**Background**
We build and service automatic loading machines that move plates on small carriers between racks. We need a three-axis transfer module: it travels along the machine, raises and lowers, and reaches into a rack to fetch one carrier. Our technicians exchange it at the customer's site, so it must come away as one unit.

**Goals**
- Carry 2 kg.
- Travel at least 550 mm along the machine, 220 mm vertically and 130 mm into the rack.
- Reach 200, 100 and 300 mm/s on these axes.
- Move in steps of at most 0.05 mm along and vertically, and 0.2 mm into the rack.
- Sag at most 1.5 mm at the carrier under full load.
- Survive a run into any end stop at full motor force.
- After a power cut, sink no faster than 5 mm/s.
- Be exchanged within an hour with hand tools.

**Constraints**
- Volume is 60 a year; the built module should cost about 5,000 euros.
- Height is at most 700 mm, mass at most 20 kg.
- The machine offers two pads, 30 mm wide, with hole lines 840 mm apart. Each has two M6 screws 56 mm apart and a 6 mm dowel midway.
- The machine supplies the motor for the long axis: 2 N m, 1,500 rpm, 500 steps a turn, with a 15-tooth T5 pulley for a 10 mm belt; we can place it to suit the module. It also has all drivers, the guard, 24 V DC for sensors, and a stop circuit that can short motor windings.
- Carriers have two 4 mm locating holes on the diagonal of a 40 x 76 mm rectangle, and 25 mm of free height beneath.
- It works two shifts a day in a clean, dry hall at 10 to 40 °C.
- The maker is a small machining and sheet-metal shop, with no budget for dies or moulds and one fitter per module.

---

X runs along the machine, Z is vertical, and Y reaches into the rack.

**What has to be moved and held**

1. **Loads.** By estimate, the arm, carriage, blade and 2 kg load come to 13.5 kg on X. On Z, about 55 N hangs on the screw. With Y out, the load sits 440 mm behind the Z screw and puts 20 N x 0.44 m = 8.8 N m on the carriage. Stalls are far harder than the work, so they size the bearings and buffers.

**Screws for two axes, a belt for the third**

2. **The step size decides the drives.** A 15-tooth T5 pulley feeds 75 mm a turn, or 0.15 mm a step at 500 steps. That is too coarse for X and Z, but good enough for Y. X and Z therefore get ball screws.

3. **X screw: 20 mm, lead 10 mm.** At 1,500 rpm it gives 250 mm/s and 0.02 mm a step; a 5 mm lead would give only 125 mm/s. The machine's motor gives 2π x 2 N m x 0.9 / 0.010 m = 1,130 N. Stopping 13.5 kg from full speed in 5.3 mm takes 80 N, and the spinning screw and rotor take more.

4. **Z screw: 14 mm, lead 5 mm.** A five-phase stepper with 0.55 N m at 1,500 rpm gives about 600 N at 125 mm/s. At rest its 2.1 N m holds about 2,300 N.

5. **Y belt.** A 10 mm lead screw would have to turn at 1,800 rpm for 300 mm/s, and adds weight and cost on the carriage. The belt needs 300 rpm for 375 mm/s. The smaller stepper gives 0.5 N m / 11.9 mm = about 42 N there, for 2.4 kg of blade and load.

6. **Cost.** Both screws are rolled, not ground, and Z has no brake. Holding current carries the load. When power goes, the machine shorts the Z windings and the carriage creeps down.

**A beam held and guided on one face**

7. **Rails behind the beam.** Rails in front would save the saddle. Behind, their seats and the machine's seats are cut in one set-up, so the travel is parallel to the pads. The price is a three-piece saddle over the beam, which adds sag. Its bridge is 28 mm deep, with two ribs.

8. **Beam.** An 865 mm stock tube is faced to 92 x 32 mm. Its back wall is 4 mm thick, enough for the rails' M3 threads but thin for M6. Anchor blocks in the ends give the machine's screws 10 mm of thread. Rows of 5 mm holes in the front stay free.

9. **Guides.** Two 12 mm rails, 52 mm apart, carry four blocks. With 132 N acting at the Z screw, 135 mm in front of the saddle's back plate, the rails see 132 x 135 / 52 = 343 N, or about 170 N a block. Notches in the back plate take the buffers and gain 46 mm of travel.

10. **X bearings.** A preloaded angular contact pair fixes the pulley end. The far bearing floats 1.2 mm each way. Over 804 mm and 30 K, aluminium outgrows steel by about 0.27 mm. The drive bracket also has a second, slotted foot, which stays free.

**An arm that stays under 700 mm**

11. **Motor at the top, beside the screw.** On the screw's own line, the 85 mm flange would reach 20 mm past the arm plate's front face, so a one-to-one belt sets the motor forward. Below the foot, the same stack of pulleys, plate and motor would add 148 mm. Even with travel cut to 220 mm, the arm would be 605 + 148 - 40 = 713 mm high.

12. **Arm and carriage.** The arm is an 8 mm plate with two pockets, which save about 0.3 kg. Two 16 mm shafts guide the carriage on four ball bushings, 55.5 mm apart in height. At the top of travel, the Y housing passes 14 mm under the beam and 6 mm under its switch screws.

13. **Z bearings.** At a stall, the upper 7900 pair has an equivalent load of 0.76 x 2,300 N = 1.75 kN, against a static rating of 2.9 kN. The lower bearing floats.

**A blade that fits under the carrier**

14. **Blade section.** The blade is a channel 28 mm wide and 14 mm deep, with 4 mm ribs and a 3 mm web. It is about six times as stiff as a flat 6 mm bar of that width. At the channel's root, 20 N x 240 mm gives about 14 N/mm². With 5 mm pins it needs 19 mm of the 25 mm when it enters.

15. **Y guide.** One long block takes the whole overhang: 20 N x 274 mm = 5.5 N m. The rail hangs on an 8 mm spine, and a toothed clamp ties the slider to the belt.

**Ends of travel**

16. **Switches before buffers.** X switches trip 8 mm before the buffers, and the motor's stopping ramp takes 5.3 mm. Z switches trip 6.3 mm before, against 3.2 mm. The Z switches are worked by sprung plungers, which give way as the buffers compress. Y has two position sensors and buffers, but no limit switches.

17. **Stalls.** A buffer yields about 480 N/mm. One takes the X stall in 1,130 / 480 = 2.4 mm; two take the Z stall in 2,300 / 960 = 2.4 mm. Y stalls at 0.8 N m / 11.9 mm = 67 N, which presses its buffer by 0.14 mm. In a run at speed, the spinning screws and rotors press the buffers further.

**One plug for the technician**

18. **Cables.** A small chain serves the carriage. Two flat cables roll in a tray behind the beam and end at one 37-pole connector. The Z motor's ring winding can put 5.6 A on a lead, so each lead has two 5 A poles there.

**Making**

- Blocks and plates are milled from 6061 bar. This needs no dies, and the end block, end stop and index disc each serve in more than one place.
- Retainers and index discs are turned from 6061. The chain's post is turned from stainless bar.
- Walls, covers and trays are 5052 sheet, laser-cut and, except for the left wall, bent. Small sensor brackets are painted steel. Holes close to bends are drilled afterwards.
- Seven joints have two dowels each. Their blind holes can't be reamed together, so one dowel enters a round hole and the other a slot 4.03 x 5.03 mm. One fitter can then locate the parts without an assembly jig.

**Assembly and service**

1. Fit anchors, rails, blocks, stops and tray to the beam, then build the saddle on the blocks.
2. Assemble the X screw with its bearings and brackets, and set it on the beam's dowels.
3. Build carriage, Z screw, shafts and end blocks as a group, and fix it to the arm plate. Add the motor plate and walls.
4. Screw the arm to the saddle and nut bracket. Tighten the X nut last, since it floats in its bracket to find the screw's line.
5. Add the Z motor and tension its belt in the slots.
6. Add the Y slide, its motor, sensors and cables.
7. For an exchange, undo four M6 screws, one plug and the X belt. Without the plug the Z windings are no longer shorted, and without the belt X is free, so the carriage or the arm could run onto a hand. Loose parts from the technician's kit lock both first, and cost no travel:
   - Drive X to the middle of its travel and Z to its lower switch, and switch off. Let the carriage sink, or press it, the last 6.3 mm onto its buffers.
   - For X, screw two M4 hexagon posts, 30 mm long, into the beam's top from above. They stand 18 mm apart, astride the 6 mm left rib of the saddle's bridge. Even with the beam on end, the rib puts 132 N on a post 3 mm above its seat, or 0.4 N m.
   - For Z, clamp a two-piece collar, 34 mm across, on the right guide shaft just above the carriage. It reaches 35 + 17 = 52 mm from the Z screw's line, 1 mm short of the wire duct. On the left shaft it would meet the wall, at 51 mm.
   - The new module comes locked in the same way. Take the locks off only when its belt and plug are on, but before switching on, or the axes would run into them. Fit the X belt to the machine's motor before moving X: hanging slack, it fouls the cable chain over the last 80 mm toward the pulley.

**Check against the brief**

- **Load, 2 kg:** drives have ample force; to be tested with the blade out.
- **Travel:** met, with 640, 260 and 150 mm between buffers, where 550, 220 and 130 mm are asked. X and Z keep 624 and 247 mm between switches.
- **Speed:** met by calculation, at 250, 125 and 375 mm/s against 200, 100 and 300 mm/s.
- **Steps:** met, at 0.02, 0.01 and 0.15 mm; the limits are 0.05, 0.05 and 0.2 mm.
- **Sag, 1.5 mm:** to be tested. Blade, saddle and beam give an estimated 0.9 mm; guides, shafts and spine add to it. Their share must be worked out before release; if it passes the remaining 0.6 mm, the blade or saddle must be stiffened. The arm's own weight also tilts it by an estimated 1.8 mrad at mid-beam, which moves the carrier, 334 mm behind the beam's middle with Y out, by 0.6 mm in height, so rack positions must be taught along X.
- **End stops:** buffer travel is calculated for stalls only. What a run at full speed adds, and the load on the end blocks' M4 screws, must be worked out first; then the whole load path is to be tested. Squareness must be checked after a crash.
- **Sinking, 5 mm/s:** to be tested; estimated below 1 mm/s. It depends on the machine shorting the windings.
- **Exchange in an hour:** to be tested.
- **Height, 700 mm:** met, at about 620 mm over the cable arch.
- **Mass, 20 kg:** estimated at 15 to 17 kg; to be weighed.
- **Pads:** the hole pattern is met. Over 840 mm and 30 K the beam outgrows a steel machine by about 0.28 mm, more than the play of two round dowel holes. So only the hole at the pulley end is round; the other is a slot of 6.03 x 7.03 mm along the beam, with 0.5 mm of room each way. The beam's back wall alone would stop a dowel at the anchors after 4 mm, so these have 8 mm clearance holes behind both. The fit is to be tested.
- **X motor and 24 V supply:** met; the 750 mm belt puts the motor's shaft 337.5 mm from the screw.
- **Carrier:** height and pin pattern met, with 6 mm to spare on entry. The fit on the pins is missed: the 4 mm pins have no play in 4 mm holes, so they must be thinner, which seats the carrier more loosely. By how much is to be worked out from the tolerances of holes and rack positions, which the buyer has to give, and the fit then tested.
- **Hall and two shifts:** the far X bearing has room for the temperature range. All axes run on rolling guides, but life is to be tested. The screws have wipers and no bellows, so the module suits only a clean hall.
- **Volume and shop:** met; no piece needs a die or mould.
- **Cost:** not costed, so the 5,000 euros aren't shown; quotes and shop hours must be added up. Rolled screws, no brake, stock tube and repeated pieces serve it.

**Next steps**

1. Get the tolerances of the carriers' holes and of the rack positions from the buyer, and settle the size of the carrier pins.
2. Draw the thinner pins into the model below, which still lacks them.
3. Cost the module and work out the open sums above, then build one and run the tests.
4. Release it only then: the pins, the cost, the sums and the tests hold it up.

design.py (build123d, millimetres) builds the pieces and their assembly, and ends with product, the parts list, where each made piece names the folder of its shop programs. Its other words: bodies: what moves as one, the first standing still; joins: how the copies of a body hold; joints: a tree, each at 0 in the pose drawn; stops: copies that meet at the end of a range; loops: pins that close a linkage; couples: gears, screws, belts and cables; followers: pushed along until they touch; cables: drawn only; order: each copy with the way it comes from, and how far; show: about six seconds of the product at work; stands: false if it is held, hung or bolted down; mounted: what a wall, door or bench holds; slack: loose by nature, but captive; limp: a chain's hinge; part_of: the larger machine; in_place: wound, tied or threaded where it sits; carries: the load of its use; yearly: how many are made in a year; spec: the ratings, loads, sizes and flows of such a product; drives: what moves each axis; tools: tool points with their payload; unit: two parts of one bought reducer or screw. Part 1 of 4:

FILE: design.py
"""Three-axis transfer module: ball-screw axes X and Z, and a belt-driven blade Y on the carriage."""
from collections import namedtuple
from math import acos, atan2, cos, degrees, hypot, pi, radians, sin, sqrt, tan

from build123d import *


# ---- Standards
PITCH = {2: 0.4, 3: 0.5, 4: 0.7, 5: 0.8, 6: 1, 8: 1.25}  # ISO 261
CLEARANCE = {2: 2.4, 3: 3.4, 4: 4.5, 5: 5.5, 6: 6.6, 8: 9}  # ISO 273
COUNTERBORE = {3: 6.5, 4: 8, 5: 9.5}
CAP_HEAD = {3: (5.5, 2.5), 4: (7, 3), 5: (8.5, 4), 6: (10, 5)}  # ISO 4762: across, key
PAN_HEAD = {2: (4, 1.6), 3: (5.6, 2.4), 4: (8, 3.1), 5: (9.5, 3.7)}  # ISO 7045: across, high
SUNK_HEAD, SUNK_KEY = 2.24, {3: 2, 4: 2.5, 5: 3, 8: 5}  # ISO 10642
NUT = {2: (4, 1.6), 3: (5.5, 2.4), 4: (7, 3.2), 5: (8, 4.7)}  # ISO 4032: across flats, high
LOCK_WASHER, LUG_T = {4: (4.3, 8, 0.5), 5: (5.3, 10, 0.6)}, 0.8  # DIN 6798 A, pressed flat under an earth lug
WASHER = (5.3, 10, 1)  # ISO 7089
DOWEL_D, DOWEL_L, DOWEL_DEPTH, DEEP_DOWEL = 4, 10, 5.5, 7.5  # ISO 2338
DOWEL_TRAVEL, DOWEL_PLAY = 1, 0.03  # along and across the slot for the second dowel of a pair
SHEET, THICK_SHEET = 1.52, 3.04  # each is bent with an inner radius of one thickness
LEAD_IN = 0.5
Locknut = namedtuple("Locknut", "m pitch d nose high")
KM0, KM2 = Locknut(10, 0.75, 18, 13.5, 4), Locknut(15, 1, 25, 21, 5)  # DIN 981
JOURNAL_FIT = 0.01  # k5, under a bearing's inner ring
TAP_RUN_OUT, REAM_RUN_OUT = 1.6, 0.6  # drilled beyond a blind thread, in pitches, and beyond a reamer
SMALL_R, MIDDLE_R, LARGE_R = 3.5, 5, 7.5  # milled inside corners

# ---- Belts: T5, 10 wide
BELT_PITCH, BELT_W, BELT_BACK, BELT_TOOTH = 5, 10, 1, 1.2
SMALL_TEETH, Z_TEETH = 15, 19
SMALL_PULLEY_R, Z_PULLEY_R = (round(n * BELT_PITCH / pi / 2 - 0.42, 1) for n in (SMALL_TEETH, Z_TEETH))
PULLEY_W, Z_PULLEY_HUB, SHAFT_FLAT = 14, 7, 0.5

# ---- Fork sensor Omron EE-SPX401, lever switches Omron SS-5GL and SS-5GL2, index disc, end stops
SENSOR_T, SENSOR_HOLES, SENSOR_FORK, SENSOR_RADIUS = 7, 19.5, 23, 37
SWITCH_T, SWITCH_HOLES, SWITCH_TOP = 6.4, 9.5, 7.6
LEVER_HINGE, LEVER_L, LEVER_W, LEVER_T, LEVER_FREE, LEVER_OVER = (-8, 0, 8.65), 14.5, 3.6, 0.3, 19, 6  # it trips when level, and has 1.2 of overtravel
LEVER_TIP = LEVER_HINGE[0] + LEVER_L
ROLLER_D, ROLLER_TRIP, ROLLER_HELD = 4.8, 14.5, 13.5  # the roller's crest, from the switch's holes
PLUNGER_M, PLUNGER_L, PLUNGER_PIN, PLUNGER_STROKE, PLUNGER_HEAD = 5, 27, 2.5, 10, (6, 2)
DISC_D, DISC_T, DISC_HUB_D, DISC_L, DISC_BORE, DISC_SLOT, DISC_SLOT_R = 38, 1, 22, 9, 8, 3, 15
BUFFER_D, BUFFER_H, BUFFER_DISC, STUD_M, STUD_L, STUD_THREAD = 12, 12, 1.5, 4, 6, 7.3  # about 480 N/mm along its axis
STOP_L, STOP_W, STOP_H, STOP_SCREWS, STOP_SINK = 24, 14, 25, (5.5, 18.5), 6

# ---- Arm; the product's origin is on the Z screw, under the foot block
ARM_W, ARM_T, ARM_H, ARM_FRONT = 102, 8, 605, 22
ARM_BACK, ARM_MID = ARM_FRONT + ARM_T, ARM_FRONT + ARM_T / 2
ARM_POCKETS, ARM_FLOOR = [(0, 127, 76, 168), (0, 303, 76, 168)], 3  # in the back
BLOCK_T, BLOCK_FRONT, BLOCK_TOP = 11, -17, 442
BLOCK_SCREW_X, BLOCK_DOWEL_X, BLOCK_FRONT_HOLES = 34, 20, (5.25, 14.75)
SHAFT_D, SHAFT_X = 16, 35
# Above, a matched and preloaded 7900 angular contact pair: C0 2.9 kN against P0 = 0.76 x 2300 N at a stall. Below, a 6900 that floats in its seat.
Z_BEARING, Z_SEAT, Z_LIP_D = (10, 22, 6), 9.5, 19
X_RETAINER_T, Z_RETAINER_T, NIP = 3, 4, 0.3  # a retainer that clamps its outer rings stands so far off the housing
Z_SPACER = (10, 13, 1)
Z_RETAINER_D, Z_RETAINER_PCD = 39, 30
Z_SCREW_D, Z_LEAD, Z_SCREW_FOOT, Z_SCREW_TOP = 14, 5, 8.5, 484
Z_DOWN, Z_UP = 205, 55
Z_DISC_Z, Z_PULLEY_Z, Z_SENSOR_ANGLE = 454, 463, -56
MOTOR_PLATE_Z, MOTOR_PLATE_T, MOTOR_PLATE_X, MOTOR_PLATE_FRONT = 488, 9, (-56, 40, 50), -88
MOTOR_PLATE_TOP = MOTOR_PLATE_Z + MOTOR_PLATE_T
MOTOR_PLATE_SCREW_X = (-30, 0, 30)
Z_BELT_CENTRES, Z_MOTOR_X = 42.5, -8
Z_MOTOR_Y = -sqrt(Z_BELT_CENTRES ** 2 - Z_MOTOR_X ** 2)
TENSION = 3  # travel of a motor in its slots
GUSSET_X, GUSSET_T, GUSSET_D, GUSSET_H, GUSSET_TOP_SCREW, GUSSET_BACK_SCREW = 45, 8, 20, 30, 11, 18
HARNESS_HOLE, HARNESS_HOLE_D, HARNESS_NOTCH = (36, 548), 24, 31
SPARE_HOLES = [(-40, 533), (-40, 549)]
WALL_FRONT, RIGHT_WALL_X, WALL_FLANGE_X, NOTCH_Z, NOTCH_Y = -18, 60.5, 43, (361, 399), 2
LEFT_WALL_X = -ARM_W / 2 - SHEET
LEFT_WALL_SCREW_Z, DOG_SCREW_Z, X_FLAG_SCREW_Z = (28, 114, 270), (419, 428), (452, 462)
RIGHT_WALL_SCREWS = [(47, z) for z in (25, 200, 372, 590)]
DUCT_Z, DUCT_L, DUCT_W, DUCT_D, WEDGE_Z = 36, 322, 7.5, 12, (36, 182, 328)
HOME_SHELF_Z, HOME_SENSOR_X, HOME_BRACKET_SCREWS = 374, 78, [(10, 366), (20, 366)]
X_FLAG_Z, X_FLAG_L, DOG_Z = 443, 39, 409

# ---- Motors: across, long, flange, flange thickness, hole square, screw, pilot, shaft, shaft length, seams, lead outlet, bearing
Motor = namedtuple("Motor", "d length flange flange_t holes m pilot shaft out seams outlet bearing")
Z_MOTOR = Motor(84, 93, 85, 6, 69.6, 5, 60, 12, 34, (16, 74), 83, (12, 28, 8))
R_MOTOR = Motor(57, 111, 60, 5, 50, 4, 36, 8, 30.5, (17, 72, 87), 94, (8, 22, 7))

# ---- Carriage
CARRIAGE_Z, CARRIAGE_H, CARRIAGE_W, CARRIAGE_FRONT, CARRIAGE_BACK = 237, 97, 100, -22, 19
CARRIAGE_TOP = CARRIAGE_Z + CARRIAGE_H
CARRIAGE_WINDOW, CARRIAGE_POCKETS = (-3, 60, 34, 46), [(-4, 60, 80, 46), (-14, 60, 56, 46)]  # behind the cross plate
BUSHING_D, BUSHING_L, BUSHING_RECESS, BUSHING_FIT = 24, 30, (7.5, 4), 0.04  # KH1630
Nut = namedtuple("Nut", "bore d length flange flats flange_t pcd m sink")
Z_NUT = Nut(Z_SCREW_D, 28, 30, 48, 32, 10, 38, 4, 4.2)
CROSS_T, CROSS_X, CROSS_STEP_X = 10, (-98.6, 42), -50
CROSS_FRONT = CARRIAGE_FRONT - CROSS_T
CROSS_SCREWS = [(x, z) for x in (-17, 36) for z in (8, 89)]
CROSS_DOWELS = [(8, z) for z in (8, 89)]
CROSS_POCKETS = [(-4, 29, 80, 30), (-4, 69.5, 80, 27)]  # between cross plate and carriage
Z_FLAG_SCREWS = [(46.5, 78), (46.5, 90)]
LOWER_SWITCH_Y, LOWER_SWITCH_Z, UPPER_SWITCH_X, UPPER_SWITCH_Z = -8.75, 24.5, 26.5, 403.5
SWITCH_PLATE_SCREWS = [(-13, 398), (-13, 406)]
# A sprung plunger trips each Z switch 6.3 before the buffers (the motor stops from 125 mm/s in 3.2), and then gives way:
# it can go 4.9 beyond their touch, where the two buffers of an end take a stall of 2300 N in 2.4.
SWITCH_RELIEF = (-41, 4, 7)  # the carriage's lower left corner is cut back to here
LOWER_PLUNGER, UPPER_PLUNGER = (-46, LOWER_SWITCH_Y - LEVER_TIP), (UPPER_SWITCH_X - LEVER_TIP, 15)
Z_BUFFERS = [(s * 44, 14.5) for s in (-1, 1)]  # on the end blocks, behind the shafts
LOWER_POST, UPPER_POST = CARRIAGE_Z - Z_DOWN - BLOCK_T - BUFFER_H, BLOCK_TOP - BLOCK_T - CARRIAGE_TOP - Z_UP - BUFFER_H

# ---- Y slide; its heights count from the R motor's shaft
R_Y, R_Z = -87, 308
R_RISE = R_Z - CARRIAGE_Z
R_PLATE_X, R_PLATE_T, R_PLATE_H, R_PLATE_FRONT, R_RECESS = -67, 8, 66, -118, 3
R_FACE_X = R_PLATE_X + R_PLATE_T - R_RECESS
R_FOOT_X, R_FOOT_T, R_FOOT_SCREWS = -84, 8, [(-77, 20.5), (-77, -20.5)]
Y_BELT_X, BELT_WINDOW, R_DISC_X = -75, (16, 28), -84
Y_BELT_CENTRES = 307.5
IDLER_Y, IDLER_HUB = R_Y + Y_BELT_CENTRES, 11.5
R_BRACKET_SCREWS = [(-52, -39.5), (-44, -39.5)]
SPINE_X, SPINE_T, SPINE_END, SPINE_LOW, SPINE_FLANGE_X, SPINE_FLANGE_T, SPINE_KNEE = -64, 8, 250, -50, -84, 5, 205
HOUSING_TOP = CARRIAGE_TOP - R_Z
SPINE_TOP = HOUSING_TOP - SHEET
SPINE_SCREWS = [(SPINE_X + SPINE_T / 2, z) for z in (-42, -12, 16)]
SPINE_WINDOWS = [(14, 34), (116, 90)]  # middle and length
COVER_X, COVER_KNEE, COVER_TIP = -98, 125, -19
COVER_SCREWS = [(-78, y) for y in (-12, 62, 178, 240)]
Guide = namedtuple("Guide", "w h cbore height block_w block_l across along")
Y_GUIDE = Guide(12, 8, 4.5, 13, 27, 45.4, 20, 20)  # MGN12H
RAIL_PITCH, BLOCK_THREAD = 25, 3.5
Y_RAIL_Z, Y_RAIL_L, Y_TRAVEL, Y_BLOCK_Y = -32, 200, 150, 16
Y_RAIL_Y = Y_BLOCK_Y + Y_TRAVEL / 2
Y_RAIL_HOLES = [RAIL_PITCH * (k - 3.5) for k in range(8)]
SLIDER_X, SLIDER_T, SLIDER_Y, SLIDER_LOW, JAW_X = SPINE_X - Y_GUIDE.height, 14, (CARRIAGE_FRONT + BUFFER_H, 50), -52, -69
Y_BUFFER_Z, Y_STOP_Y = -26, SLIDER_Y[1] + BUFFER_H + Y_TRAVEL  # the slider's buffers meet the cross plate and a stop on the spine
SLIDER_TOP = -SMALL_PULLEY_R - BELT_BACK
CLAMP_SCREWS, CLAMP_STEM, FIN_T, FIN_X, FIN_Y = [(-87.5, y) for y in (-3, 16, 38)], -5, 1.2, -67, 28
JAW_Z, JAW_T = SLIDER_TOP + 0.9 * BELT_BACK, 3.3  # the ribs squeeze the belt's back by a tenth; the jaw passes 1.6 under the fork sensors
GROOVES, GROOVE_Y, GROOVE_W, GROOVE_DEPTH, GROOVE_END = 11, -3.25, 2.4, 1.3, -3.5  # for as many teeth of the belt
BLADE_X, BLADE_W, BLADE_T, BLADE_KNEE, BLADE_END = SLIDER_X - SLIDER_T, 28, 14, 215, 335  # from its left edge
BLADE_SCREW_Y, BLADE_RIB, BLADE_FLOOR = (-3, 16, 38), 4, 3  # a channel, open below
NEST_W, NEST_L, NEST_T, NEST_RIM = 56, 90, 6, 12  # the flat tip that carries the work
NEST_X, NEST_Y = NEST_W / 2, BLADE_END - NEST_L / 2
NEST_PINS, NEST_PIN_M, NEST_PIN_D, NEST_PIN_H = (40, 76), 5, 4, 5  # two pins on one diagonal enter the work's locating holes; two tool holes lie on the other
Y_SENSOR_X, Y_SENSOR_Y, SENSOR_BLOCK = -51, (45, 180), (10, 8, 28)

# ---- Cable chain
CHAIN_X, CHAIN_W, CHAIN_H, CHAIN_PITCH, CHAIN_CHEEK, CHAIN_SWING = -111.5, 25, 20, 31, 4.2, (-20, 60)
POST_D, POST_Y, POST_Z, POST_STUD, POST_FLATS = 11, -35, MOTOR_PLATE_Z + MOTOR_PLATE_T / 2, 9, (9, 3, 11)
POST_L = MOTOR_PLATE_X[0] - CROSS_X[0]
CHAIN_END = (CROSS_FRONT + CROSS_T / 2, 295)
CHAIN_HANG = [-14.5] * 6 + [-9, -6, -2, 5, 50, 106, 156, 165]  # each link's angle from plumb
PIVOT_D, PIVOT_L = 6, 5

# ---- Beam and X screw
BEAM_X, BEAM_L, BEAM_Y, BEAM_D, BEAM_Z, BEAM_H = -206, 865, 90, 32, 403, 92
TUBE_D, TUBE_H, TUBE_WALL = 34.925, 95.25, 4.8  # stock tube 1 3/8 x 3 3/4 x 3/16 inch, faced on all four sides
BEAM_BACK_T, BEAM_LOW_T, SHOULDER_W = 4, 3, 6  # a strip of the back is left standing as the upper rail's datum
BEAM_FRONT_T, BEAM_TOP_T = BEAM_D - TUBE_D + 2 * TUBE_WALL - BEAM_BACK_T, BEAM_H - TUBE_H + 2 * TUBE_WALL - BEAM_LOW_T
BEAM_TOP, BEAM_BACK, BEAM_ENDS = BEAM_Z + BEAM_H, BEAM_Y + BEAM_D, ((BEAM_X, 1), (BEAM_X + BEAM_L, -1))
FRONT_HOLES = [(-181 + 75 * k, z) for z in (27, 65) for k in range(12)]
TOP_HOLE, TOP_PAIRS = (-130, 20), [(21 + 149 * k, y) for k in range(5) for y in (19, 25)]
# The host holds the beam by the last 30 mm of its back at each end, beyond all that moves: two M6 and a 6 mm dowel there, 840 apart.
# One dowel enters an H7 hole and the other a slot along the beam, which outgrows a steel host; the anchors have room behind both
HOST_INSET, HOST_SCREW_Z, HOST_DOWEL_Z, HOST_DOWEL_D, HOST_DOWEL_ROOM = 12.5, (12, 68), 40, 6, 8
ANCHOR_L, ANCHOR_POST, ANCHOR_T, ANCHOR_LID, ANCHOR_PLAY, ANCHOR_SCREW_Z = (55, 37), 22, 10, 3, 0.4, (26, 54)  # in the tube's ends
X_RAIL_Z, X_RAIL_X, X_RAIL_L = (430, 482), 251, 740  # on the beam's back
X_RAIL_HOLES = [RAIL_PITCH * (k - 14) for k in range(29)]
X_RAIL_SCREWS = X_RAIL_HOLES[::2]
X_GUIDE = Y_GUIDE._replace(block_l=34.7, along=15)  # MGN12C
RAIL_SHOULDER = X_RAIL_Z[1] - X_GUIDE.w / 2 - BEAM_Z
X_LEFT, X_RIGHT = 90, 550
X_SCREW_Y, X_SCREW_Z, X_SCREW_D, X_LEAD, X_SCREW_END, X_SEAT_D = 69, 561, 20, 10, -207, 10
X_BEARING, X_LIP_D, X_RECESS = (15, 28, 7), 25.5, 1.2  # 7902 pair and 6902
DRIVE_PROUD, TAIL_FLOAT = X_RECESS + NIP, X_RECESS  # the pair is clamped; the tail bearing lies flush in its seat, and floats so far each way
X_RETAINER_D, X_RETAINER_PCD = 45, 36
BRACKET_T, BRACKET_FOOT, FOOT_T, HOUSING_U, HOUSING_V = 15, 30, 9, 26, 23
DRIVE_FACE_X, TAIL_FACE_X = -166, 637.5  # the brackets' inner faces
FOOT_SCREW_Y, FOOT_DOWEL_Y = (100, 112), (97, 115)
SWING, PAD_U, PAD_V, PAD_HOLES, PAD_SLOT = 53, (4, 46), -52, (11, 37), 2.5
SENSOR_SEAT_V = (-9.5, 9.5)
X_DISC_X, X_PULLEY_X = -198.5, -183.5
X_NUT = Nut(X_SCREW_D, 36, 52, 58, 44, 10, 47, 5, 0)
NUT_FLOAT = 0.6  # the nut finds the screw's line in its bracket, and is tightened last
NUT_BRACKET_X, NUT_BRACKET_T, NUT_BRACKET_SCREW_Z = -18, 16, (538, 593)
X_HOME_X, X_HOME_Y, X_HOME_SCREWS, X_HOME_SLOT = -156.5, 37, [(-182, 413), (-171, 413)], 4
X_SWITCH_X, X_SWITCH_Y, X_SWITCH_Z = (-167, 531), 95, BEAM_Z - SWITCH_T / 2
# A cam on the arm passes the switches' rollers, and trips them 8 before the buffers (the motor stops from 250 mm/s in 5.3)
X_WARNING, RAMP, RAMP_RISE, STRIKER_W, STRIKER_T, STRIKER_STEM, STRIKER_SCREWS = 8, 30, 7, 12, THICK_SHEET, -34, [(-28, 419), (-16, 419)]
STRIKER_Y, STRIKER_Z = X_SWITCH_Y - ROLLER_HELD, X_SWITCH_Z - STRIKER_T / 2
STRIKER_X = [x + s * (LEVER_TIP + ROLLER_D / 2 + way - X_WARNING) for x, s, way in zip(X_SWITCH_X, (1, -1), (X_LEFT, X_RIGHT))]
X_BELT_X = -188.5
X_BELT_LEAVES = (180, 360)  # angles at which the slack belt leaves its pulley
X_BELT_HANG = [(-188, 58, 528), (-187, 60, 495), (-183, 62, 460), (-180, 61, 425), (-175, 56, 393), (-167, 37, 368), (-158, -13, 352), (-154, -70, 344), (-151, -100, 337),
               (-144, -115, 336), (-134, -114, 343), (-131, -98, 351), (-131, -61, 364), (-133, -34, 377), (-140, 5, 400), (-146, 39, 425), (-149, 58, 443), (-161, 77, 464),
               (-175, 83, 486), (-187.5, 81, 521)]

# ---- Saddle
SADDLE_W, SADDLE_T, SADDLE_Z = 84, 12, (455, 527)
SADDLE_SCREWS = [(x, z) for x in (-31, 31) for z in (465, 518)]
BRIDGE_X, BRIDGE_Z, BRIDGE_T, BRIDGE_RIB, BRIDGE_END = (-22, 64), 498, 28, 6, 9
BRIDGE_MID = BRIDGE_Z + BRIDGE_T / 2
# For an exchange, two loose M4 posts on the beam stand astride the bridge's left rib, with X in the middle of its travel
X_LOCK, LOCK_GAP = (X_RIGHT - X_LEFT) / 2 + BRIDGE_X[0] + BRIDGE_RIB / 2, 18
FRONT_SCREWS, FRONT_DOWELS, BACK_SCREWS, BACK_DOWELS = [(-5, 0), (17, 0)], [(-16, -8), (34, -8)], [(-5, 0), (44, 0)], [(7, 0), (32, 0)]
BACK_Y, BACK_T, BACK_LOW, BACK_WAIST, BACK_NOTCH = BEAM_BACK + X_GUIDE.height, 12, 415, (1, 41), 20
X_BLOCK_X, X_BUFFER_Z = (-8, 50), sum(X_RAIL_Z) / 2
X_STOPS = [(BACK_WAIST[0] - BUFFER_H - X_LEFT, -1), (BACK_WAIST[1] + BUFFER_H + X_RIGHT, 1)]

# ---- Trailing cable of the X axis, behind the beam
# Two layers of self-supporting flat cable, 34 x 3, with a linked carrier spine in each edge that keeps the runs straight and sets the bend.
# 480 long between its clamps; the loop's middle rolls from x = -137 to 183 on the tray, between the outer lip and a wire duct.
TRAILING_W, TRAILING_T, TRAILING_R, TRAILING_Y, LOOP_X = 34, 3, 32, 168, -92
GRIP_X, GRIP_L, GRIP_H, GRIP_SCREWS = (203, 6), 16, 7.5, (-14, 14)  # the clamp on the tray, and that on the saddle
TRAY_X, TRAY_W, TRAY_H, TRAY_SCREWS = (-145, 268), 68, 13, [(-135 + 95 * k, 7) for k in range(5)]
TRAY_FLOOR = BEAM_Z + SHEET
SHELF_X, SHELF_Y, SHELF_Z, SHELF_W, SHELF_H, SHELF_SCREWS = (-4, 63), BACK_Y + BACK_T, BEAM_Z + 2 * TRAILING_R, 39, 20, [(8, 482), (58, 482)]
JUNCTION_X, JUNCTION_H, JUNCTION_SCREWS, JUNCTION_THREAD = HARNESS_HOLE[0], 24, (-10, 10), 6
INLET_X, INLET_Z, INLET_D, INLET_W, INLET_HOLES, INLET_FOOT = 262, 428, 27, 36, 29, 18
EARTH_SPOT, TRAY_DUCT, BEAM_DUCT_X = (-169, 410), (-122, 148), 276
TRAY_TIE, TRAY_TIE_D, TRAY_TIE_H = (227, 152), 7, 5  # keeps the beam's wires on the tray's floor until they are behind the saddle's way
TIED_R, TIED_ANGLES = 2.5, (245, 290, 340, 115, 60, 20, 165, 205)  # where each wire lies in that tie

# ---- Cable ways; a tie has its place, its axis and its side
ARCH = [(39, -5, 586), (18, -6, 608), (-12, -8, 615), (-42, -10, 611), (-74, -14, 591), (-96, -20, 550), (-108, -26, 516)]
Z_CABLE = [(35, -12, 582), (10, -14, 603), (-17, -15, 607), (-39, -15, 604), (-54, -16, 597)]
BUNDLE = [(27, 3, 581), (-1, 6, 599), (-28, 3, 598), (-66, -3, 586), (-90, -7, 567), (-103, -17, 532)]
Z_LEAD_LOOP = [(-22, -98, 558), (-33, -94, 533), (-54, -74, 506), (-72, -51, 500), (-84, -34, 516)]
R_LEAD_LOOP = [(14, -63, 332), (30, -53, 308), (31, -64, 284), (31, -88, 276), (35, -110, 281), (36, -121, 290)]
HOUSING_LOOP = [(-113, -18, 334), (-116, 16, 340), (-116, 36, 339), (-95, 56, 339), (-74, 37, 341), (-81, 11, 344)]
R_CABLE = [(-71, -20, 343), (-45, -41, 345), (-20, -58, 338)]
R_SENSOR_LOOP = [(-72, -33, 351), (-55, -66, 349), (-38, -98, 342), (-33, -118, 322), (-36, -120, 298), (-49, -110, 273), (-65, -95, 257)]
Y_SENSOR_LOOP = [(-101.5, 85, 330), (-102, 190, 333), (-84, 224, 347), (-42, 248, 353), (0, 240, 345), (0, 198, 318)]
OVER_SADDLE, UNDER_SCREW, HARNESS_R = 543, 538, 33  # heights and bend of the harness behind the arm
WALL_WAY = [(55.5, -3, 416), (56, 0, 460), (55.5, 4, 500), (53, 4, 524), (45, 9, 541)]
HARNESS_TIES = [((37, -8.5, 584), (-0.5, -0.2, 1), (-1, 0, 0)), ((-40.5, -12.5, 607.5), (-1, 0, -0.3), (0, 0, -1)), ((-106.5, -24, 516), (-0.3, -0.2, -1), (1, 0, 0)),
                ((-81, 11, 347), (0, -1, 0), (1, 0, 0))]
EARTH_FORK, Z_INDEX_LOOP = (-86, -19, 522), [(39, -54, 453), (52, -50, 447), (55, -25, 453), (56, -8, 465)]
LEAD_TIES = [(Z_LEAD_LOOP[3], (-1, 1.1, 0.35), (-0.4, 0, -1))]
CABLE_TIES = [(EARTH_FORK, (-1, -0.2, 0.4), (0, 0, -1)), (R_SENSOR_LOOP[1], (0.5, -1, -0.1), (1, 0, 0))]
WIRE_TIES = [((81, -11, 390), (-1, 0.2, 0), (0, 0, -1)), (Z_INDEX_LOOP[0], (1, -0.3, -0.3), (0, -1, 0))]

# ---- Hole patterns. Each place has its z axis pointing out of the metal; "sink" is the depth of a counterbore.
Holes = namedtuple("Holes", "kind size places depth through sink", defaults=(False, 0))
AXES = {"+X": (1, 0, 0), "-X": (-1, 0, 0), "+Y": (0, 1, 0), "-Y": (0, -1, 0), "+Z": (0, 0, 1), "-Z": (0, 0, -1)}
ON, UNDER = (Align.CENTER, Align.CENTER, Align.MIN), (Align.CENTER, Align.CENTER, Align.MAX)
CUT = Mode.SUBTRACT


def on(face, level, points):
    """Places on the face at that level; points are the other two coordinates."""
    k = "XYZ".index(face[1])
    return [Plane(origin=(*p[:k], level, *p[k:]), z_dir=AXES[face]).location for p in points]


def square(a, b, wide, high=None):
    return [(a + i * wide / 2, b + j * (high or wide) / 2) for i in (-1, 1) for j in (-1, 1)]


def polar(r, angle):
    return r * cos(radians(angle)), r * sin(radians(angle))


def less(points, a, b):
    return [(p - a, q - b) for p, q in points]


def tapped(m, places, depth, through=False):
    return Holes("tapped", m, places, depth, through)


def plain(d, places, depth, through=True):
    return Holes("plain", d, places, depth, through)


def clear(m, places, depth, sink=0):
    return Holes("clear", m, places, depth, True, sink)


def sunk(m, places, depth):
    return Holes("sunk", m, places, depth, True)


def fit(d, places, depth, through=False):
    return Holes("fit", d, places, depth, through)


def dowel_pair(places, depth, d=DOWEL_D, through=False):
    """A round hole for the first dowel, and for the second a slot in line with both."""
    first, second = places
    in_line = Plane(second.position, second.position - first.position, second.z_axis.direction).location
    return dict(dowel=fit(d, [first], depth, through), dowel_slot=Holes("slot", d, [in_line], depth, through))


def core(holes):
    """The drill for a tapped or reamed hole, or a slot."""
    return round(holes.size - (PITCH[holes.size] if holes.kind == "tapped" else 0.2 if holes.size <= 13 else 0.5), 1)


def nut_pattern(nut):
    return square(0, 0, *polar(nut.pcd, 30))


def retainer_pattern(pcd):
    return square(0, 0, pcd / sqrt(2))


def anchor_holes(end, feet_x):
    """The threads that an anchor gives to the host's screws, to its own and to those of a bearing bracket."""
    x, s = BEAM_ENDS[end]
    return dict(host=tapped(6, on("+Y", BEAM_D - BEAM_BACK_T, [(s * HOST_INSET, z) for z in HOST_SCREW_Z]), ANCHOR_T, True),
                host_dowel=plain(HOST_DOWEL_ROOM, on("+Y", BEAM_D - BEAM_BACK_T, [(s * HOST_INSET, HOST_DOWEL_Z)]), ANCHOR_T),
                beam=tapped(4, on("+Y", BEAM_D - BEAM_BACK_T, [(s * HOST_INSET, z) for z in ANCHOR_SCREW_Z]), ANCHOR_T, True),
                feet=tapped(5, on("+Z", BEAM_H - BEAM_TOP_T, [(feet_x - x, y - BEAM_Y) for y in FOOT_SCREW_Y]), ANCHOR_T, True))


def beam_ends(heights):
    return on("+Y", BEAM_D, [(x + s * HOST_INSET, z) for x, s in BEAM_ENDS for z in heights])


SWUNG = Rot(-SWING, 0, 0)  # the drive bracket's own directions: x, u, v
SENSOR_PAIR, SWITCH_PAIR = (-SENSOR_HOLES / 2, SENSOR_HOLES / 2), (-SWITCH_HOLES / 2, SWITCH_HOLES / 2)
BLOCK_MID_Z = (BLOCK_T / 2, BLOCK_TOP - BLOCK_T / 2)
BEAM_DROP, FOOT_HOLE_X = BEAM_TOP - X_SCREW_Z, (BRACKET_FOOT - BRACKET_T) / 2
FEET_X, LEGS_X = (DRIVE_FACE_X + FOOT_HOLE_X, TAIL_FACE_X - FOOT_HOLE_X), (DRIVE_FACE_X - BRACKET_T / 2, TAIL_FACE_X + BRACKET_T / 2)
Z_FLAG_Y = CARRIAGE_FRONT - SHEET / 2
WING = Rot(0, 0, Z_SENSOR_ANGLE)
HOLES = {
    "Beam": dict(
        front=plain(5, on("-Y", 0, FRONT_HOLES), BEAM_FRONT_T),
        home=tapped(3, on("-Y", 0, less(X_HOME_SCREWS, 0, BEAM_Z)), BEAM_FRONT_T, True),
        feet=clear(5, on("+Z", BEAM_H, [(x, y - BEAM_Y) for x in FEET_X for y in FOOT_SCREW_Y]), BEAM_TOP_T),
        leg=clear(6, on("+Z", BEAM_H, [(LEGS_X[0], BEAM_D / 2)]), BEAM_TOP_T),
        dowels=fit(DOWEL_D, on("+Z", BEAM_H, [(x, y - BEAM_Y) for x in LEGS_X for y in FOOT_DOWEL_Y]), BEAM_TOP_T, True),
        spare=plain(5, on("+Z", BEAM_H, [TOP_HOLE]), BEAM_TOP_T),
        pairs=plain(3, on("+Z", BEAM_H, TOP_PAIRS), BEAM_TOP_T),
        lock=tapped(4, on("+Z", BEAM_H, [(X_LOCK + s * LOCK_GAP / 2, BEAM_D / 2) for s in (-1, 1)]), BEAM_TOP_T, True),
        switches=tapped(2, on("-Z", 0, [(x + dx, X_SWITCH_Y - BEAM_Y) for x in X_SWITCH_X for dx in SWITCH_PAIR]), BEAM_LOW_T, True),
        access=plain(11, on("-Z", 0, [(LEGS_X[0], BEAM_D / 2)]), BEAM_LOW_T),
        rail=tapped(3, on("+Y", BEAM_D, [(X_RAIL_X + x, z - BEAM_Z) for z in X_RAIL_Z for x in X_RAIL_SCREWS]), BEAM_BACK_T, True),
        host=clear(6, beam_ends(HOST_SCREW_Z), BEAM_BACK_T),
        **dowel_pair(beam_ends([HOST_DOWEL_Z]), BEAM_BACK_T, HOST_DOWEL_D, True),
        anchors=sunk(4, beam_ends(ANCHOR_SCREW_Z), BEAM_BACK_T),
        stops=tapped(4, on("+Y", BEAM_D, [(x + s * dx, X_BUFFER_Z - BEAM_Z) for x, s in X_STOPS for dx in STOP_SCREWS]), BEAM_BACK_T, True),
        stop_dowels=fit(DOWEL_D, on("+Y", BEAM_D, [(x + s * STOP_L / 2, X_BUFFER_Z - BEAM_Z) for x, s in X_STOPS]), BEAM_BACK_T, True),
        earth=tapped(4, on("+Y", BEAM_D, less([EARTH_SPOT], 0, BEAM_Z)), BEAM_BACK_T, True),
        tray=tapped(3, on("+Y", BEAM_D, TRAY_SCREWS), BEAM_BACK_T, True)),
    "Drive anchor": dict(**anchor_holes(0, FEET_X[0]), leg=clear(6, on("+Z", BEAM_H - BEAM_TOP_T, [(LEGS_X[0] - BEAM_X, BEAM_D / 2)]), ANCHOR_T)),
    "Tail anchor": anchor_holes(1, FEET_X[1]),
    "End stop": dict(
        screws=clear(4, on("+Z", STOP_H, [(x, 0) for x in STOP_SCREWS]), STOP_H, STOP_SINK),
        dowel=fit(DOWEL_D, on("-Z", 0, [(STOP_L / 2, 0)]), DEEP_DOWEL)),
    "Drive bracket": dict(
        lip=fit(X_LIP_D, on("+X", 0, [(0, 0)]), BRACKET_T, True),
        seat=fit(X_BEARING[1], on("+X", 0, [(0, 0)]), 2 * X_BEARING[2] - DRIVE_PROUD),
        retainer=tapped(3, [SWUNG * p for p in on("+X", 0, retainer_pattern(X_RETAINER_PCD))], 6),
        sensor=tapped(3, [SWUNG * p for p in on("-Y", -HOUSING_U, [(-BRACKET_T / 2, v) for v in SENSOR_SEAT_V])], 6),
        pad=clear(6, [SWUNG * p for p in on("-Z", PAD_V, [(FOOT_HOLE_X, u) for u in PAD_HOLES])], FOOT_T),
        foot=clear(5, on("-Z", BEAM_DROP, [(FOOT_HOLE_X, y - X_SCREW_Y) for y in FOOT_SCREW_Y]), FOOT_T),
        leg=tapped(6, on("-Z", BEAM_DROP, [(-BRACKET_T / 2, BEAM_Y + BEAM_D / 2 - X_SCREW_Y)]), 13.5),
        **dowel_pair(on("-Z", BEAM_DROP, [(-BRACKET_T / 2, y - X_SCREW_Y) for y in FOOT_DOWEL_Y]), DEEP_DOWEL)),
    "Tail bracket": dict(
        lip=fit(X_LIP_D, on("-X", 0, [(0, 0)]), BRACKET_T, True),
        seat=fit(X_BEARING[1], on("-X", 0, [(0, 0)]), X_BEARING[2] + TAIL_FLOAT),
        retainer=tapped(3, on("-X", 0, retainer_pattern(X_RETAINER_PCD)), 6),
        spare=tapped(3, on("-Y", -HOUSING_U, [(BRACKET_T / 2, v) for v in SENSOR_SEAT_V]), 6),
        foot=clear(5, on("-Z", BEAM_DROP, [(-FOOT_HOLE_X, y - X_SCREW_Y) for y in FOOT_SCREW_Y]), FOOT_T),
        **dowel_pair(on("-Z", BEAM_DROP, [(BRACKET_T / 2, y - X_SCREW_Y) for y in FOOT_DOWEL_Y]), DEEP_DOWEL)),
    "X retainer": dict(screws=sunk(3, on("+Z", X_RETAINER_T, retainer_pattern(X_RETAINER_PCD)), X_RETAINER_T)),
    "Z retainer": dict(screws=sunk(3, on("+Z", Z_RETAINER_T, retainer_pattern(Z_RETAINER_PCD)), Z_RETAINER_T)),
    "Nut bracket": dict(
        bore=fit(X_NUT.d + NUT_FLOAT, on("+X", NUT_BRACKET_T / 2, [(0, 0)]), NUT_BRACKET_T, True),
        nut=tapped(5, on("+X", NUT_BRACKET_T / 2, [p[::-1] for p in nut_pattern(X_NUT)]), NUT_BRACKET_T, True),
        arm=tapped(8, on("-Y", ARM_BACK - X_SCREW_Y, [(0, z - X_SCREW_Z) for z in NUT_BRACKET_SCREW_Z]), 14)),
    "Saddle front": dict(
        arm=tapped(8, on("-Y", 0, less(SADDLE_SCREWS, 0, BRIDGE_MID)), SADDLE_T, True),
        bridge=clear(5, on("-Y", 0, FRONT_SCREWS), SADDLE_T, 6),
        **dowel_pair(on("+Y", SADDLE_T, FRONT_DOWELS), DOWEL_DEPTH)),
    "Saddle bridge": dict(
        front=tapped(5, on("-Y", ARM_BACK + SADDLE_T - BACK_Y, FRONT_SCREWS), BRIDGE_END, True),
        front_dowels=fit(DOWEL_D, on("-Y", ARM_BACK + SADDLE_T - BACK_Y, FRONT_DOWELS), DOWEL_DEPTH),
        relief=plain(CLEARANCE[8], on("-Y", ARM_BACK + SADDLE_T - BACK_Y, less(SADDLE_SCREWS[-1:], 0, BRIDGE_MID)), 2, False),
        back=tapped(5, on("+Y", 0, BACK_SCREWS), BRIDGE_END, True),
        back_dowels=fit(DOWEL_D, on("+Y", 0, BACK_DOWELS), DOWEL_DEPTH)),
    "Saddle back": dict(
        blocks=clear(3, on("+Y", BACK_T, [p for x in X_BLOCK_X for z in X_RAIL_Z for p in square(x, z - BRIDGE_MID, X_GUIDE.along, X_GUIDE.across)]), BACK_T, 3),
        bridge=clear(5, on("+Y", BACK_T, BACK_SCREWS), BACK_T, 6),
        shelf=tapped(3, on("+Y", BACK_T, less(SHELF_SCREWS, 0, BRIDGE_MID)), 7.5),
        **dowel_pair(on("-Y", 0, BACK_DOWELS), DOWEL_DEPTH),
        buffers=tapped(STUD_M, [on(face, x, [(BACK_T / 2, X_BUFFER_Z - BRIDGE_MID)])[0] for face, x in zip(("-X", "+X"), BACK_WAIST)], STUD_THREAD)),
    "Arm plate": dict(
        saddle=sunk(8, on("-Y", 0, SADDLE_SCREWS + [(NUT_BRACKET_X, z) for z in NUT_BRACKET_SCREW_Z]), ARM_T),
        spare=tapped(4, on("-Y", 0, SPARE_HOLES), ARM_T, True),
        switch=tapped(3, on("-Y", 0, SWITCH_PLATE_SCREWS), ARM_T, True),
        relief=plain(5.5, on("-Y", 0, [(UPPER_SWITCH_X + x, UPPER_SWITCH_Z) for x in SWITCH_PAIR]), 3, False),
        harness=plain(HARNESS_HOLE_D, on("-Y", 0, [HARNESS_HOLE]), ARM_T),
        dowels=fit(DOWEL_D, on("-Y", 0, [(s * BLOCK_DOWEL_X, z) for z in BLOCK_MID_Z for s in (-1, 1)]), DOWEL_DEPTH),
        blocks=sunk(4, on("+Y", ARM_T, [(s * BLOCK_SCREW_X, z) for z in BLOCK_MID_Z for s in (-1, 1)]), ARM_T),
        motor=sunk(4, on("+Y", ARM_T, [(x, POST_Z) for x in MOTOR_PLATE_SCREW_X] + [(s * GUSSET_X, MOTOR_PLATE_Z - GUSSET_BACK_SCREW) for s in (-1, 1)]), ARM_T),
        striker=tapped(3, on("+Y", ARM_T, STRIKER_SCREWS), 5.8),
        right_wall=tapped(3, on("+Y", ARM_T, RIGHT_WALL_SCREWS), 5.3),
        left_edge=tapped(3, on("-X", -ARM_W / 2, [(ARM_T / 2, z) for z in LEFT_WALL_SCREW_Z + DOG_SCREW_Z + X_FLAG_SCREW_Z]), 6)),
    "End block": dict(
        lip=plain(Z_LIP_D, on("+Z", BLOCK_T, [(0, 0)]), BLOCK_T),
        seat=fit(Z_BEARING[1], on("+Z", BLOCK_T, [(0, 0)]), Z_SEAT),
        shafts=fit(SHAFT_D, on("+Z", BLOCK_T, [(-SHAFT_X, 0), (SHAFT_X, 0)]), BLOCK_T, True),
        retainer=tapped(3, on("+Z", BLOCK_T, retainer_pattern(Z_RETAINER_PCD)), 7),
        buffers=tapped(STUD_M, on("+Z", BLOCK_T, Z_BUFFERS), STUD_THREAD),
        spare=tapped(3, on("+Z", BLOCK_T, [(25, 15)]), 6),
        front=tapped(3, on("-Y", BLOCK_FRONT, [(x, BLOCK_T / 2) for x in BLOCK_FRONT_HOLES]), 4.5),
        back=tapped(4, on("+Y", ARM_FRONT, [(s * BLOCK_SCREW_X, BLOCK_T / 2) for s in (-1, 1)]), 9.5),
        **dowel_pair(on("+Y", ARM_FRONT, [(s * BLOCK_DOWEL_X, BLOCK_T / 2) for s in (1, -1)]), DOWEL_DEPTH),
        set_screws=tapped(4, on("-X", -ARM_W / 2, [(0, BLOCK_T / 2)]) + on("+X", ARM_W / 2, [(0, BLOCK_T / 2)]), ARM_W / 2 - SHAFT_X - SHAFT_D / 2, True)),
    "Motor plate": dict(
        back=tapped(4, on("+Y", ARM_FRONT, [(x, MOTOR_PLATE_T / 2) for x in MOTOR_PLATE_SCREW_X]), 9.5),
        gussets=clear(4, on("+Z", MOTOR_PLATE_T, [(s * GUSSET_X, ARM_FRONT - GUSSET_TOP_SCREW) for s in (-1, 1)]), MOTOR_PLATE_T),
        post=tapped(5, on("-X", MOTOR_PLATE_X[0], [(POST_Y, MOTOR_PLATE_T / 2)]), 10.5)),
    "Gusset": dict(
        top=tapped(4, on("+Z", 0, [(0, -GUSSET_TOP_SCREW)]), 8.5),
        back=tapped(4, on("+Y", 0, [(0, -GUSSET_BACK_SCREW)]), 9.5)),
    "Carriage": dict(
        screw=plain(17, on("-Z", 0, [(0, 0)]), CARRIAGE_H),
        nut_seat=fit(Z_NUT.d, on("-Z", 0, [(0, 0)]), Z_NUT.length + 2),
        bushings=fit(BUSHING_D, on("-Z", 0, [(-SHAFT_X, 0), (SHAFT_X, 0)]), CARRIAGE_H, True),
        nut=tapped(4, on("-Z", 0, nut_pattern(Z_NUT)), 7.5),
        lower_plunger=tapped(PLUNGER_M, on("-Z", SWITCH_RELIEF[2], [LOWER_PLUNGER]), PLUNGER_L + 1.5),
        upper_plunger=tapped(PLUNGER_M, on("+Z", CARRIAGE_H, [UPPER_PLUNGER]), PLUNGER_L + 1.5),
        cross=tapped(4, on("-Y", CARRIAGE_FRONT, CROSS_SCREWS), 7.3),
        dowels=fit(DOWEL_D, on("-Y", CARRIAGE_FRONT, CROSS_DOWELS), DOWEL_DEPTH),
        flag=tapped(3, on("-Y", CARRIAGE_FRONT, Z_FLAG_SCREWS), 6)),
    "Cross plate": dict(
        carriage=clear(4, on("-Y", 0, CROSS_SCREWS), CROSS_T, 4.2),
        **dowel_pair(on("+Y", CROSS_T, CROSS_DOWELS), DOWEL_DEPTH),
        spine=clear(4, on("-Y", 0, less(SPINE_SCREWS, 0, -R_RISE)), CROSS_T, 4.2),
        feet=tapped(4, on("-Y", 0, less(R_FOOT_SCREWS, 0, -R_RISE)), CROSS_T, True),
        bracket=tapped(3, on("-Y", 0, less(R_BRACKET_SCREWS, 0, -R_RISE)), 6),
        chain=tapped(5, on("-X", CROSS_X[0], less([CHAIN_END], CROSS_FRONT, CARRIAGE_Z)), 9.5)),
    "R motor plate": dict(feet=clear(4, on("+Y", CROSS_FRONT - R_Y, less(R_FOOT_SCREWS, R_PLATE_X, 0)), R_FOOT_T)),
    "Spine": dict(
        rail=tapped(3, on("-X", 0, [(Y_RAIL_Y + y, Y_RAIL_Z) for y in Y_RAIL_HOLES]), SPINE_T, True),
        stop=tapped(4, on("-X", 0, [(Y_STOP_Y + y, Y_BUFFER_Z) for y in STOP_SCREWS]), SPINE_T, True),
        stop_dowel=fit(DOWEL_D, on("-X", 0, [(Y_STOP_Y + STOP_L / 2, Y_BUFFER_Z)]), DOWEL_DEPTH),
        idler=tapped(5, on("-X", 0, [(IDLER_Y, 0)]), SPINE_T, True),
        sensors=tapped(3, on("+X", SPINE_T, [(y + (SENSOR_T + SENSOR_BLOCK[1]) / 2, z) for y in Y_SENSOR_Y for z in (-4, 4)]), SPINE_T, True),
        cover=tapped(3, on("+Z", SPINE_TOP, less(COVER_SCREWS, SPINE_X, 0)), SPINE_FLANGE_T, True),
        root=tapped(4, on("-Y", CARRIAGE_FRONT, less(SPINE_SCREWS, SPINE_X, 0)), 11.5)),
    "Slider": dict(
        block=clear(3, on("-X", -SLIDER_T, square(Y_BLOCK_Y, Y_RAIL_Z, Y_GUIDE.along, Y_GUIDE.across)), SLIDER_T, 7),
        blade=tapped(4, on("-Z", SLIDER_LOW, [(-SLIDER_T / 2, y) for y in BLADE_SCREW_Y]), 11),
        buffers=tapped(STUD_M, [on(face, y, [(-SLIDER_T / 2, Y_BUFFER_Z)])[0] for face, y in zip(("-Y", "+Y"), SLIDER_Y)], STUD_THREAD),
        clamp=tapped(3, on("+Z", SLIDER_TOP, less(CLAMP_SCREWS, SLIDER_X, 0)), 8)),
    "Belt clamp": dict(screws=clear(3, on("+Z", FIN_T / 2, less(CLAMP_SCREWS, SLIDER_X, 0)), FIN_T / 2 - SLIDER_TOP)),
    "Blade": dict(
        slider=clear(4, on("-Z", -BLADE_T, [(SLIDER_T / 2, y) for y in BLADE_SCREW_Y]), BLADE_T, 6),
        pins=tapped(NEST_PIN_M, on("-Z", -NEST_T, square(NEST_X, NEST_Y, *NEST_PINS)[::3]), NEST_T, True),
        tool=tapped(4, on("+Z", 0, square(NEST_X, NEST_Y, *NEST_PINS)[1:3]), NEST_T, True)),
    "Sensor block": dict(
        sensor=tapped(3, on("-Y", 0, [(0, z) for z in SENSOR_PAIR]), SENSOR_BLOCK[1], True),
        spine=clear(3, on("+X", SENSOR_BLOCK[0] / 2, [(SENSOR_BLOCK[1] / 2, z) for z in (-4, 4)]), SENSOR_BLOCK[0])),
    "Index disc": dict(set_screw=tapped(3, on("-Y", -DISC_HUB_D / 2, [(0, (DISC_L + DISC_T) / 2)]), (DISC_HUB_D - DISC_BORE) / 2, True)),
    "Chain post": dict(pivot=tapped(5, on("+Z", POST_L, [(0, 0)]), 9.5)),
    "Left wall": dict(
        arm=clear(3, on("-X", 0, [(ARM_MID, z) for z in LEFT_WALL_SCREW_Z]), SHEET),
        dog=clear(3, on("-X", 0, [(ARM_MID, z) for z in DOG_SCREW_Z]), SHEET),
        switch=clear(2, on("-X", 0, [(LOWER_SWITCH_Y + y, LOWER_SWITCH_Z) for y in SWITCH_PAIR]), SHEET)),
    "Right wall": dict(
        arm=clear(3, on("+Y", ARM_BACK + SHEET, less(RIGHT_WALL_SCREWS, RIGHT_WALL_X, 0)), SHEET),
        home=clear(3, on("+X", SHEET, HOME_BRACKET_SCREWS), SHEET)),
    "Housing cover": dict(screws=clear(3, on("+Z", HOUSING_TOP, less(COVER_SCREWS, COVER_X, 0)), SHEET)),
    "Switch plate": dict(
        arm=clear(3, on("-Y", -SHEET, less(SWITCH_PLATE_SCREWS, UPPER_SWITCH_X, UPPER_SWITCH_Z)), SHEET),
        switch=clear(2, on("-Y", -SHEET, [(x, 0) for x in SWITCH_PAIR]), SHEET)),
    "Z flag": dict(screws=clear(3, on("-Y", -SHEET, Z_FLAG_SCREWS), SHEET)),
    "Z home bracket": dict(
        wall=clear(3, on("+X", SHEET, less(HOME_BRACKET_SCREWS, 0, HOME_SHELF_Z)), SHEET),
        sensors=clear(3, on("+Z", SHEET, [(HOME_SENSOR_X - RIGHT_WALL_X - SHEET, Z_FLAG_Y + y) for y in SENSOR_PAIR]), SHEET)),
    "Z index bracket": dict(  # this bracket and the next hold their sensor of 3 g by three threads in the sheet
        block=clear(3, on("-Y", BLOCK_FRONT - SHEET, [(-x, BLOCK_MID_Z[1] - Z_DISC_Z) for x in BLOCK_FRONT_HOLES]), SHEET),
        sensor=tapped(3, [WING * p for p in on("+Y", -SENSOR_T / 2, [(SENSOR_RADIUS, z) for z in SENSOR_PAIR])], SHEET, True)),
    "X index bracket": dict(
        seat=clear(3, on("-Y", -HOUSING_U - SHEET, [(-BRACKET_T / 2, v) for v in SENSOR_SEAT_V]), SHEET),
        sensor=tapped(3, on("-Z", -SENSOR_T / 2 - SHEET, [(X_DISC_X - DRIVE_FACE_X + x, -SENSOR_RADIUS) for x in SENSOR_PAIR]), SHEET, True)),

    "R index bracket": dict(
        cross=clear(3, on("-Y", CROSS_FRONT - R_Y - THICK_SHEET, less(R_BRACKET_SCREWS, R_PLATE_X, 0)), THICK_SHEET),
        sensor=tapped(3, on("-Y", SENSOR_T / 2, [(R_DISC_X - R_PLATE_X + x, -SENSOR_RADIUS) for x in SENSOR_PAIR]), THICK_SHEET, True)),
    "X home bracket": dict(
        beam=clear(3, on("-Y", -THICK_SHEET, less(X_HOME_SCREWS, X_HOME_X, BEAM_Z)), THICK_SHEET),
        sensors=tapped(3, on("+X", 0, [(X_HOME_Y - BEAM_Y, X_FLAG_Z + SHEET / 2 - BEAM_Z + z) for z in SENSOR_PAIR]), THICK_SHEET, True)),
    "X flag": dict(screws=clear(3, on("-X", 0, [(ARM_MID, z - X_FLAG_Z) for z in X_FLAG_SCREW_Z]), SHEET)),
    "Interlock dog": dict(screws=clear(3, on("-X", -SHEET, [(ARM_MID, z - DOG_Z) for z in DOG_SCREW_Z]), SHEET)),
    "X striker": dict(screws=clear(3, on("+Y", STRIKER_T, less(STRIKER_SCREWS, 0, STRIKER_Z)), STRIKER_T)),
    "Inlet bracket": dict(
        tray=clear(3, on("+Z", SHEET, [(-INLET_FOOT, y) for y in GRIP_SCREWS]), SHEET),
        inlet=plain(INLET_D + 0.5, on("-X", 0, [(0, INLET_Z - TRAY_FLOOR)]), SHEET),
        flange=clear(3, on("-X", 0, square(0, INLET_Z - TRAY_FLOOR, INLET_HOLES)), SHEET)),
    "Cable tray": dict(
        screws=clear(3, on("+Y", SHEET, TRAY_SCREWS), SHEET),
        access=clear(6, on("+Y", TRAY_W, TRAY_SCREWS), SHEET),
        clamp=clear(3, on("+Z", SHEET, [(GRIP_X[0], TRAILING_Y - BEAM_BACK + y) for y in GRIP_SCREWS]), SHEET),
        inlet=clear(3, on("+Z", SHEET, [(INLET_X - INLET_FOOT, TRAILING_Y - BEAM_BACK + y) for y in GRIP_SCREWS]), SHEET)),
    "Cable shelf": dict(
        saddle=clear(3, on("+Y", SHEET, less(SHELF_SCREWS, 0, SHELF_Z)), SHEET),
        clamp=clear(3, on("+Z", SHEET, [(GRIP_X[1], TRAILING_Y - SHELF_Y + y) for y in GRIP_SCREWS]), SHEET),
        junction=clear(3, on("+Z", SHEET, [(JUNCTION_X + x, TRAILING_Y - SHELF_Y) for x in JUNCTION_SCREWS]), SHEET)),
}


# ---- Features that many pieces share
def dowel_slot(d, depth):
    """The room of a slot along x, under z = 0, with its lead-in."""
    with BuildPart() as slot:
        with BuildSketch():
            SlotCenterToCenter(DOWEL_TRAVEL, d + DOWEL_PLAY)
        extrude(amount=-depth)
        with BuildSketch():
            SlotCenterToCenter(DOWEL_TRAVEL, d + DOWEL_PLAY + 2 * LEAD_IN)
        extrude(amount=-LEAD_IN, taper=45)
    return slot.part


def drill(piece):
    """Cuts the piece's hole patterns into the part being built."""
    for h in HOLES[piece].values():
        d = CLEARANCE[h.size] if h.kind in ("clear", "sunk") else h.size
        with Locations(*h.places):
            if h.kind == "slot":
                add(dowel_slot(h.size, h.depth + 0.5 * h.through), mode=CUT)
            else:
                Cylinder(d / 2, h.depth + 0.5 * h.through, align=UNDER, mode=CUT)
            if h.kind == "tapped" and not h.through:
                Cylinder(core(h) / 2, h.depth + TAP_RUN_OUT * PITCH[d], align=UNDER, mode=CUT)
            if h.kind in ("fit", "slot") and d == DOWEL_D and not h.through:
                Cylinder(core(h) / 2, h.depth + REAM_RUN_OUT, align=UNDER, mode=CUT)
            if h.kind == "clear" and h.sink:
                Cylinder(COUNTERBORE[h.size] / 2, h.sink, align=UNDER, mode=CUT)
            bevel = {"sunk": (SUNK_HEAD * h.size - d) / 2, "fit": LEAD_IN, "tapped": h.sink}.get(h.kind)
            if bevel:
                Cone(d / 2, d / 2 + bevel, bevel, align=UNDER, mode=CUT)
            if h.kind == "fit" and h.through and d >= SHAFT_D:
                with Locations((0, 0, -h.depth)):
                    Cone(d / 2 + bevel, d / 2, bevel, align=ON, mode=CUT)


def slab(x, y, z, mode=Mode.ADD):
    """A box between two values on each axis."""
    with Locations(tuple(sum(span) / 2 for span in (x, y, z))):
        Box(*(abs(b - a) for a, b in (x, y, z)), mode=mode)


def rod(d, z0, z1, mode=Mode.ADD):
    with Locations((0, 0, (z0 + z1) / 2)):
        Cylinder(d / 2, abs(z1 - z0), mode=mode)


def outline(points):
    """A sketch through the points; a third number rounds that corner."""
    with BuildSketch() as sketch:
        Polygon(*[p[:2] for p in points], align=None)
        for p in points:
            if len(p) == 3:
                fillet(sketch.vertices().sort_by_distance((*p[:2], 0))[0], p[2])
    return sketch.sketch


def prism(axis, span, points, mode=Mode.ADD):
    """Extrudes an outline, given in the other two coordinates, along an axis."""
    plane = {"X": Plane.YZ.offset(span[0]), "Y": Plane.XZ.offset(-span[0]), "Z": Plane.XY.offset(span[0])}[axis]
    extrude(plane * outline(points), span[1] - span[0], dir=AXES["+" + axis], mode=mode)


def window(a, b, wide, high, r):
    return [(a + i * wide / 2, b + j * high / 2, r) for i, j in ((-1, -1), (1, -1), (1, 1), (-1, 1))]


def turned(points, mode=Mode.ADD):
    """Revolves an outline of (radius, z) about z."""
    revolve(Plane.XZ * outline(points), Axis.Z, mode=mode)


def elbow(axis, span, corner, legs, sheet=SHEET):
    """A right-angle bend in sheet along an axis: its outer corner, and how far each leg reaches from there."""
    (a, b), (p, q) = corner, legs
    s, t = (sheet if p > 0 else -sheet), (sheet if q > 0 else -sheet)
    prism(axis, span, [(a, b, 2 * sheet), (a + p, b), (a + p, b + t), (a + s, b + t, sheet), (a + s, b + q), (a, b + q)])


# ---- Beam, brackets and saddle
def make_beam(drilled=True):
    ends = (BEAM_X, BEAM_X + BEAM_L)
    with BuildPart() as beam:
        slab(ends, (0, BEAM_D), (0, BEAM_H))
        slab(ends, (BEAM_FRONT_T, BEAM_D - BEAM_BACK_T), (BEAM_LOW_T, BEAM_H - BEAM_TOP_T), CUT)
        slab((X_RAIL_X - X_RAIL_L / 2, X_RAIL_X + X_RAIL_L / 2), (BEAM_D, BEAM_D - BEAM_BACK_T + TUBE_WALL), (RAIL_SHOULDER - SHOULDER_W, RAIL_SHOULDER))
        if drilled:
            drill("Beam")
    return beam.part


def anchor(end):
    """Closes the tube, and lies against its top and its back: a bar under the bearing bracket, and a post for the host's screws."""
    s, long = BEAM_ENDS[end][1], ANCHOR_L[end]
    front, back, low, top = BEAM_FRONT_T + ANCHOR_PLAY, BEAM_D - BEAM_BACK_T, BEAM_LOW_T + ANCHOR_PLAY, BEAM_H - BEAM_TOP_T
    for span, wide in (((front, back - ANCHOR_T), ANCHOR_LID), ((back - ANCHOR_T, back), ANCHOR_POST)):
        prism("Y", span, [(0, low), (s * wide, low), (s * wide, top - ANCHOR_T, MIDDLE_R), (s * long, top - ANCHOR_T), (s * long, top), (0, top)])


def make_drive_anchor(drilled=True):
    with BuildPart() as block:
        anchor(0)
        if drilled:
            drill("Drive anchor")
    return block.part


def make_tail_anchor(drilled=True):
    with BuildPart() as block:
        anchor(1)
        if drilled:
            drill("Tail anchor")
    return block.part


def make_end_stop(drilled=True):  # a buffer meets its face x = 0
    with BuildPart() as stop:
        slab((0, STOP_L), (-STOP_W / 2, STOP_W / 2), (0, STOP_H))
        if drilled:
            drill("End stop")
    return stop.part


def swung(u, v, *radius):
    return (*tuple((SWUNG * Pos(0, u, v)).position)[1:], *radius)
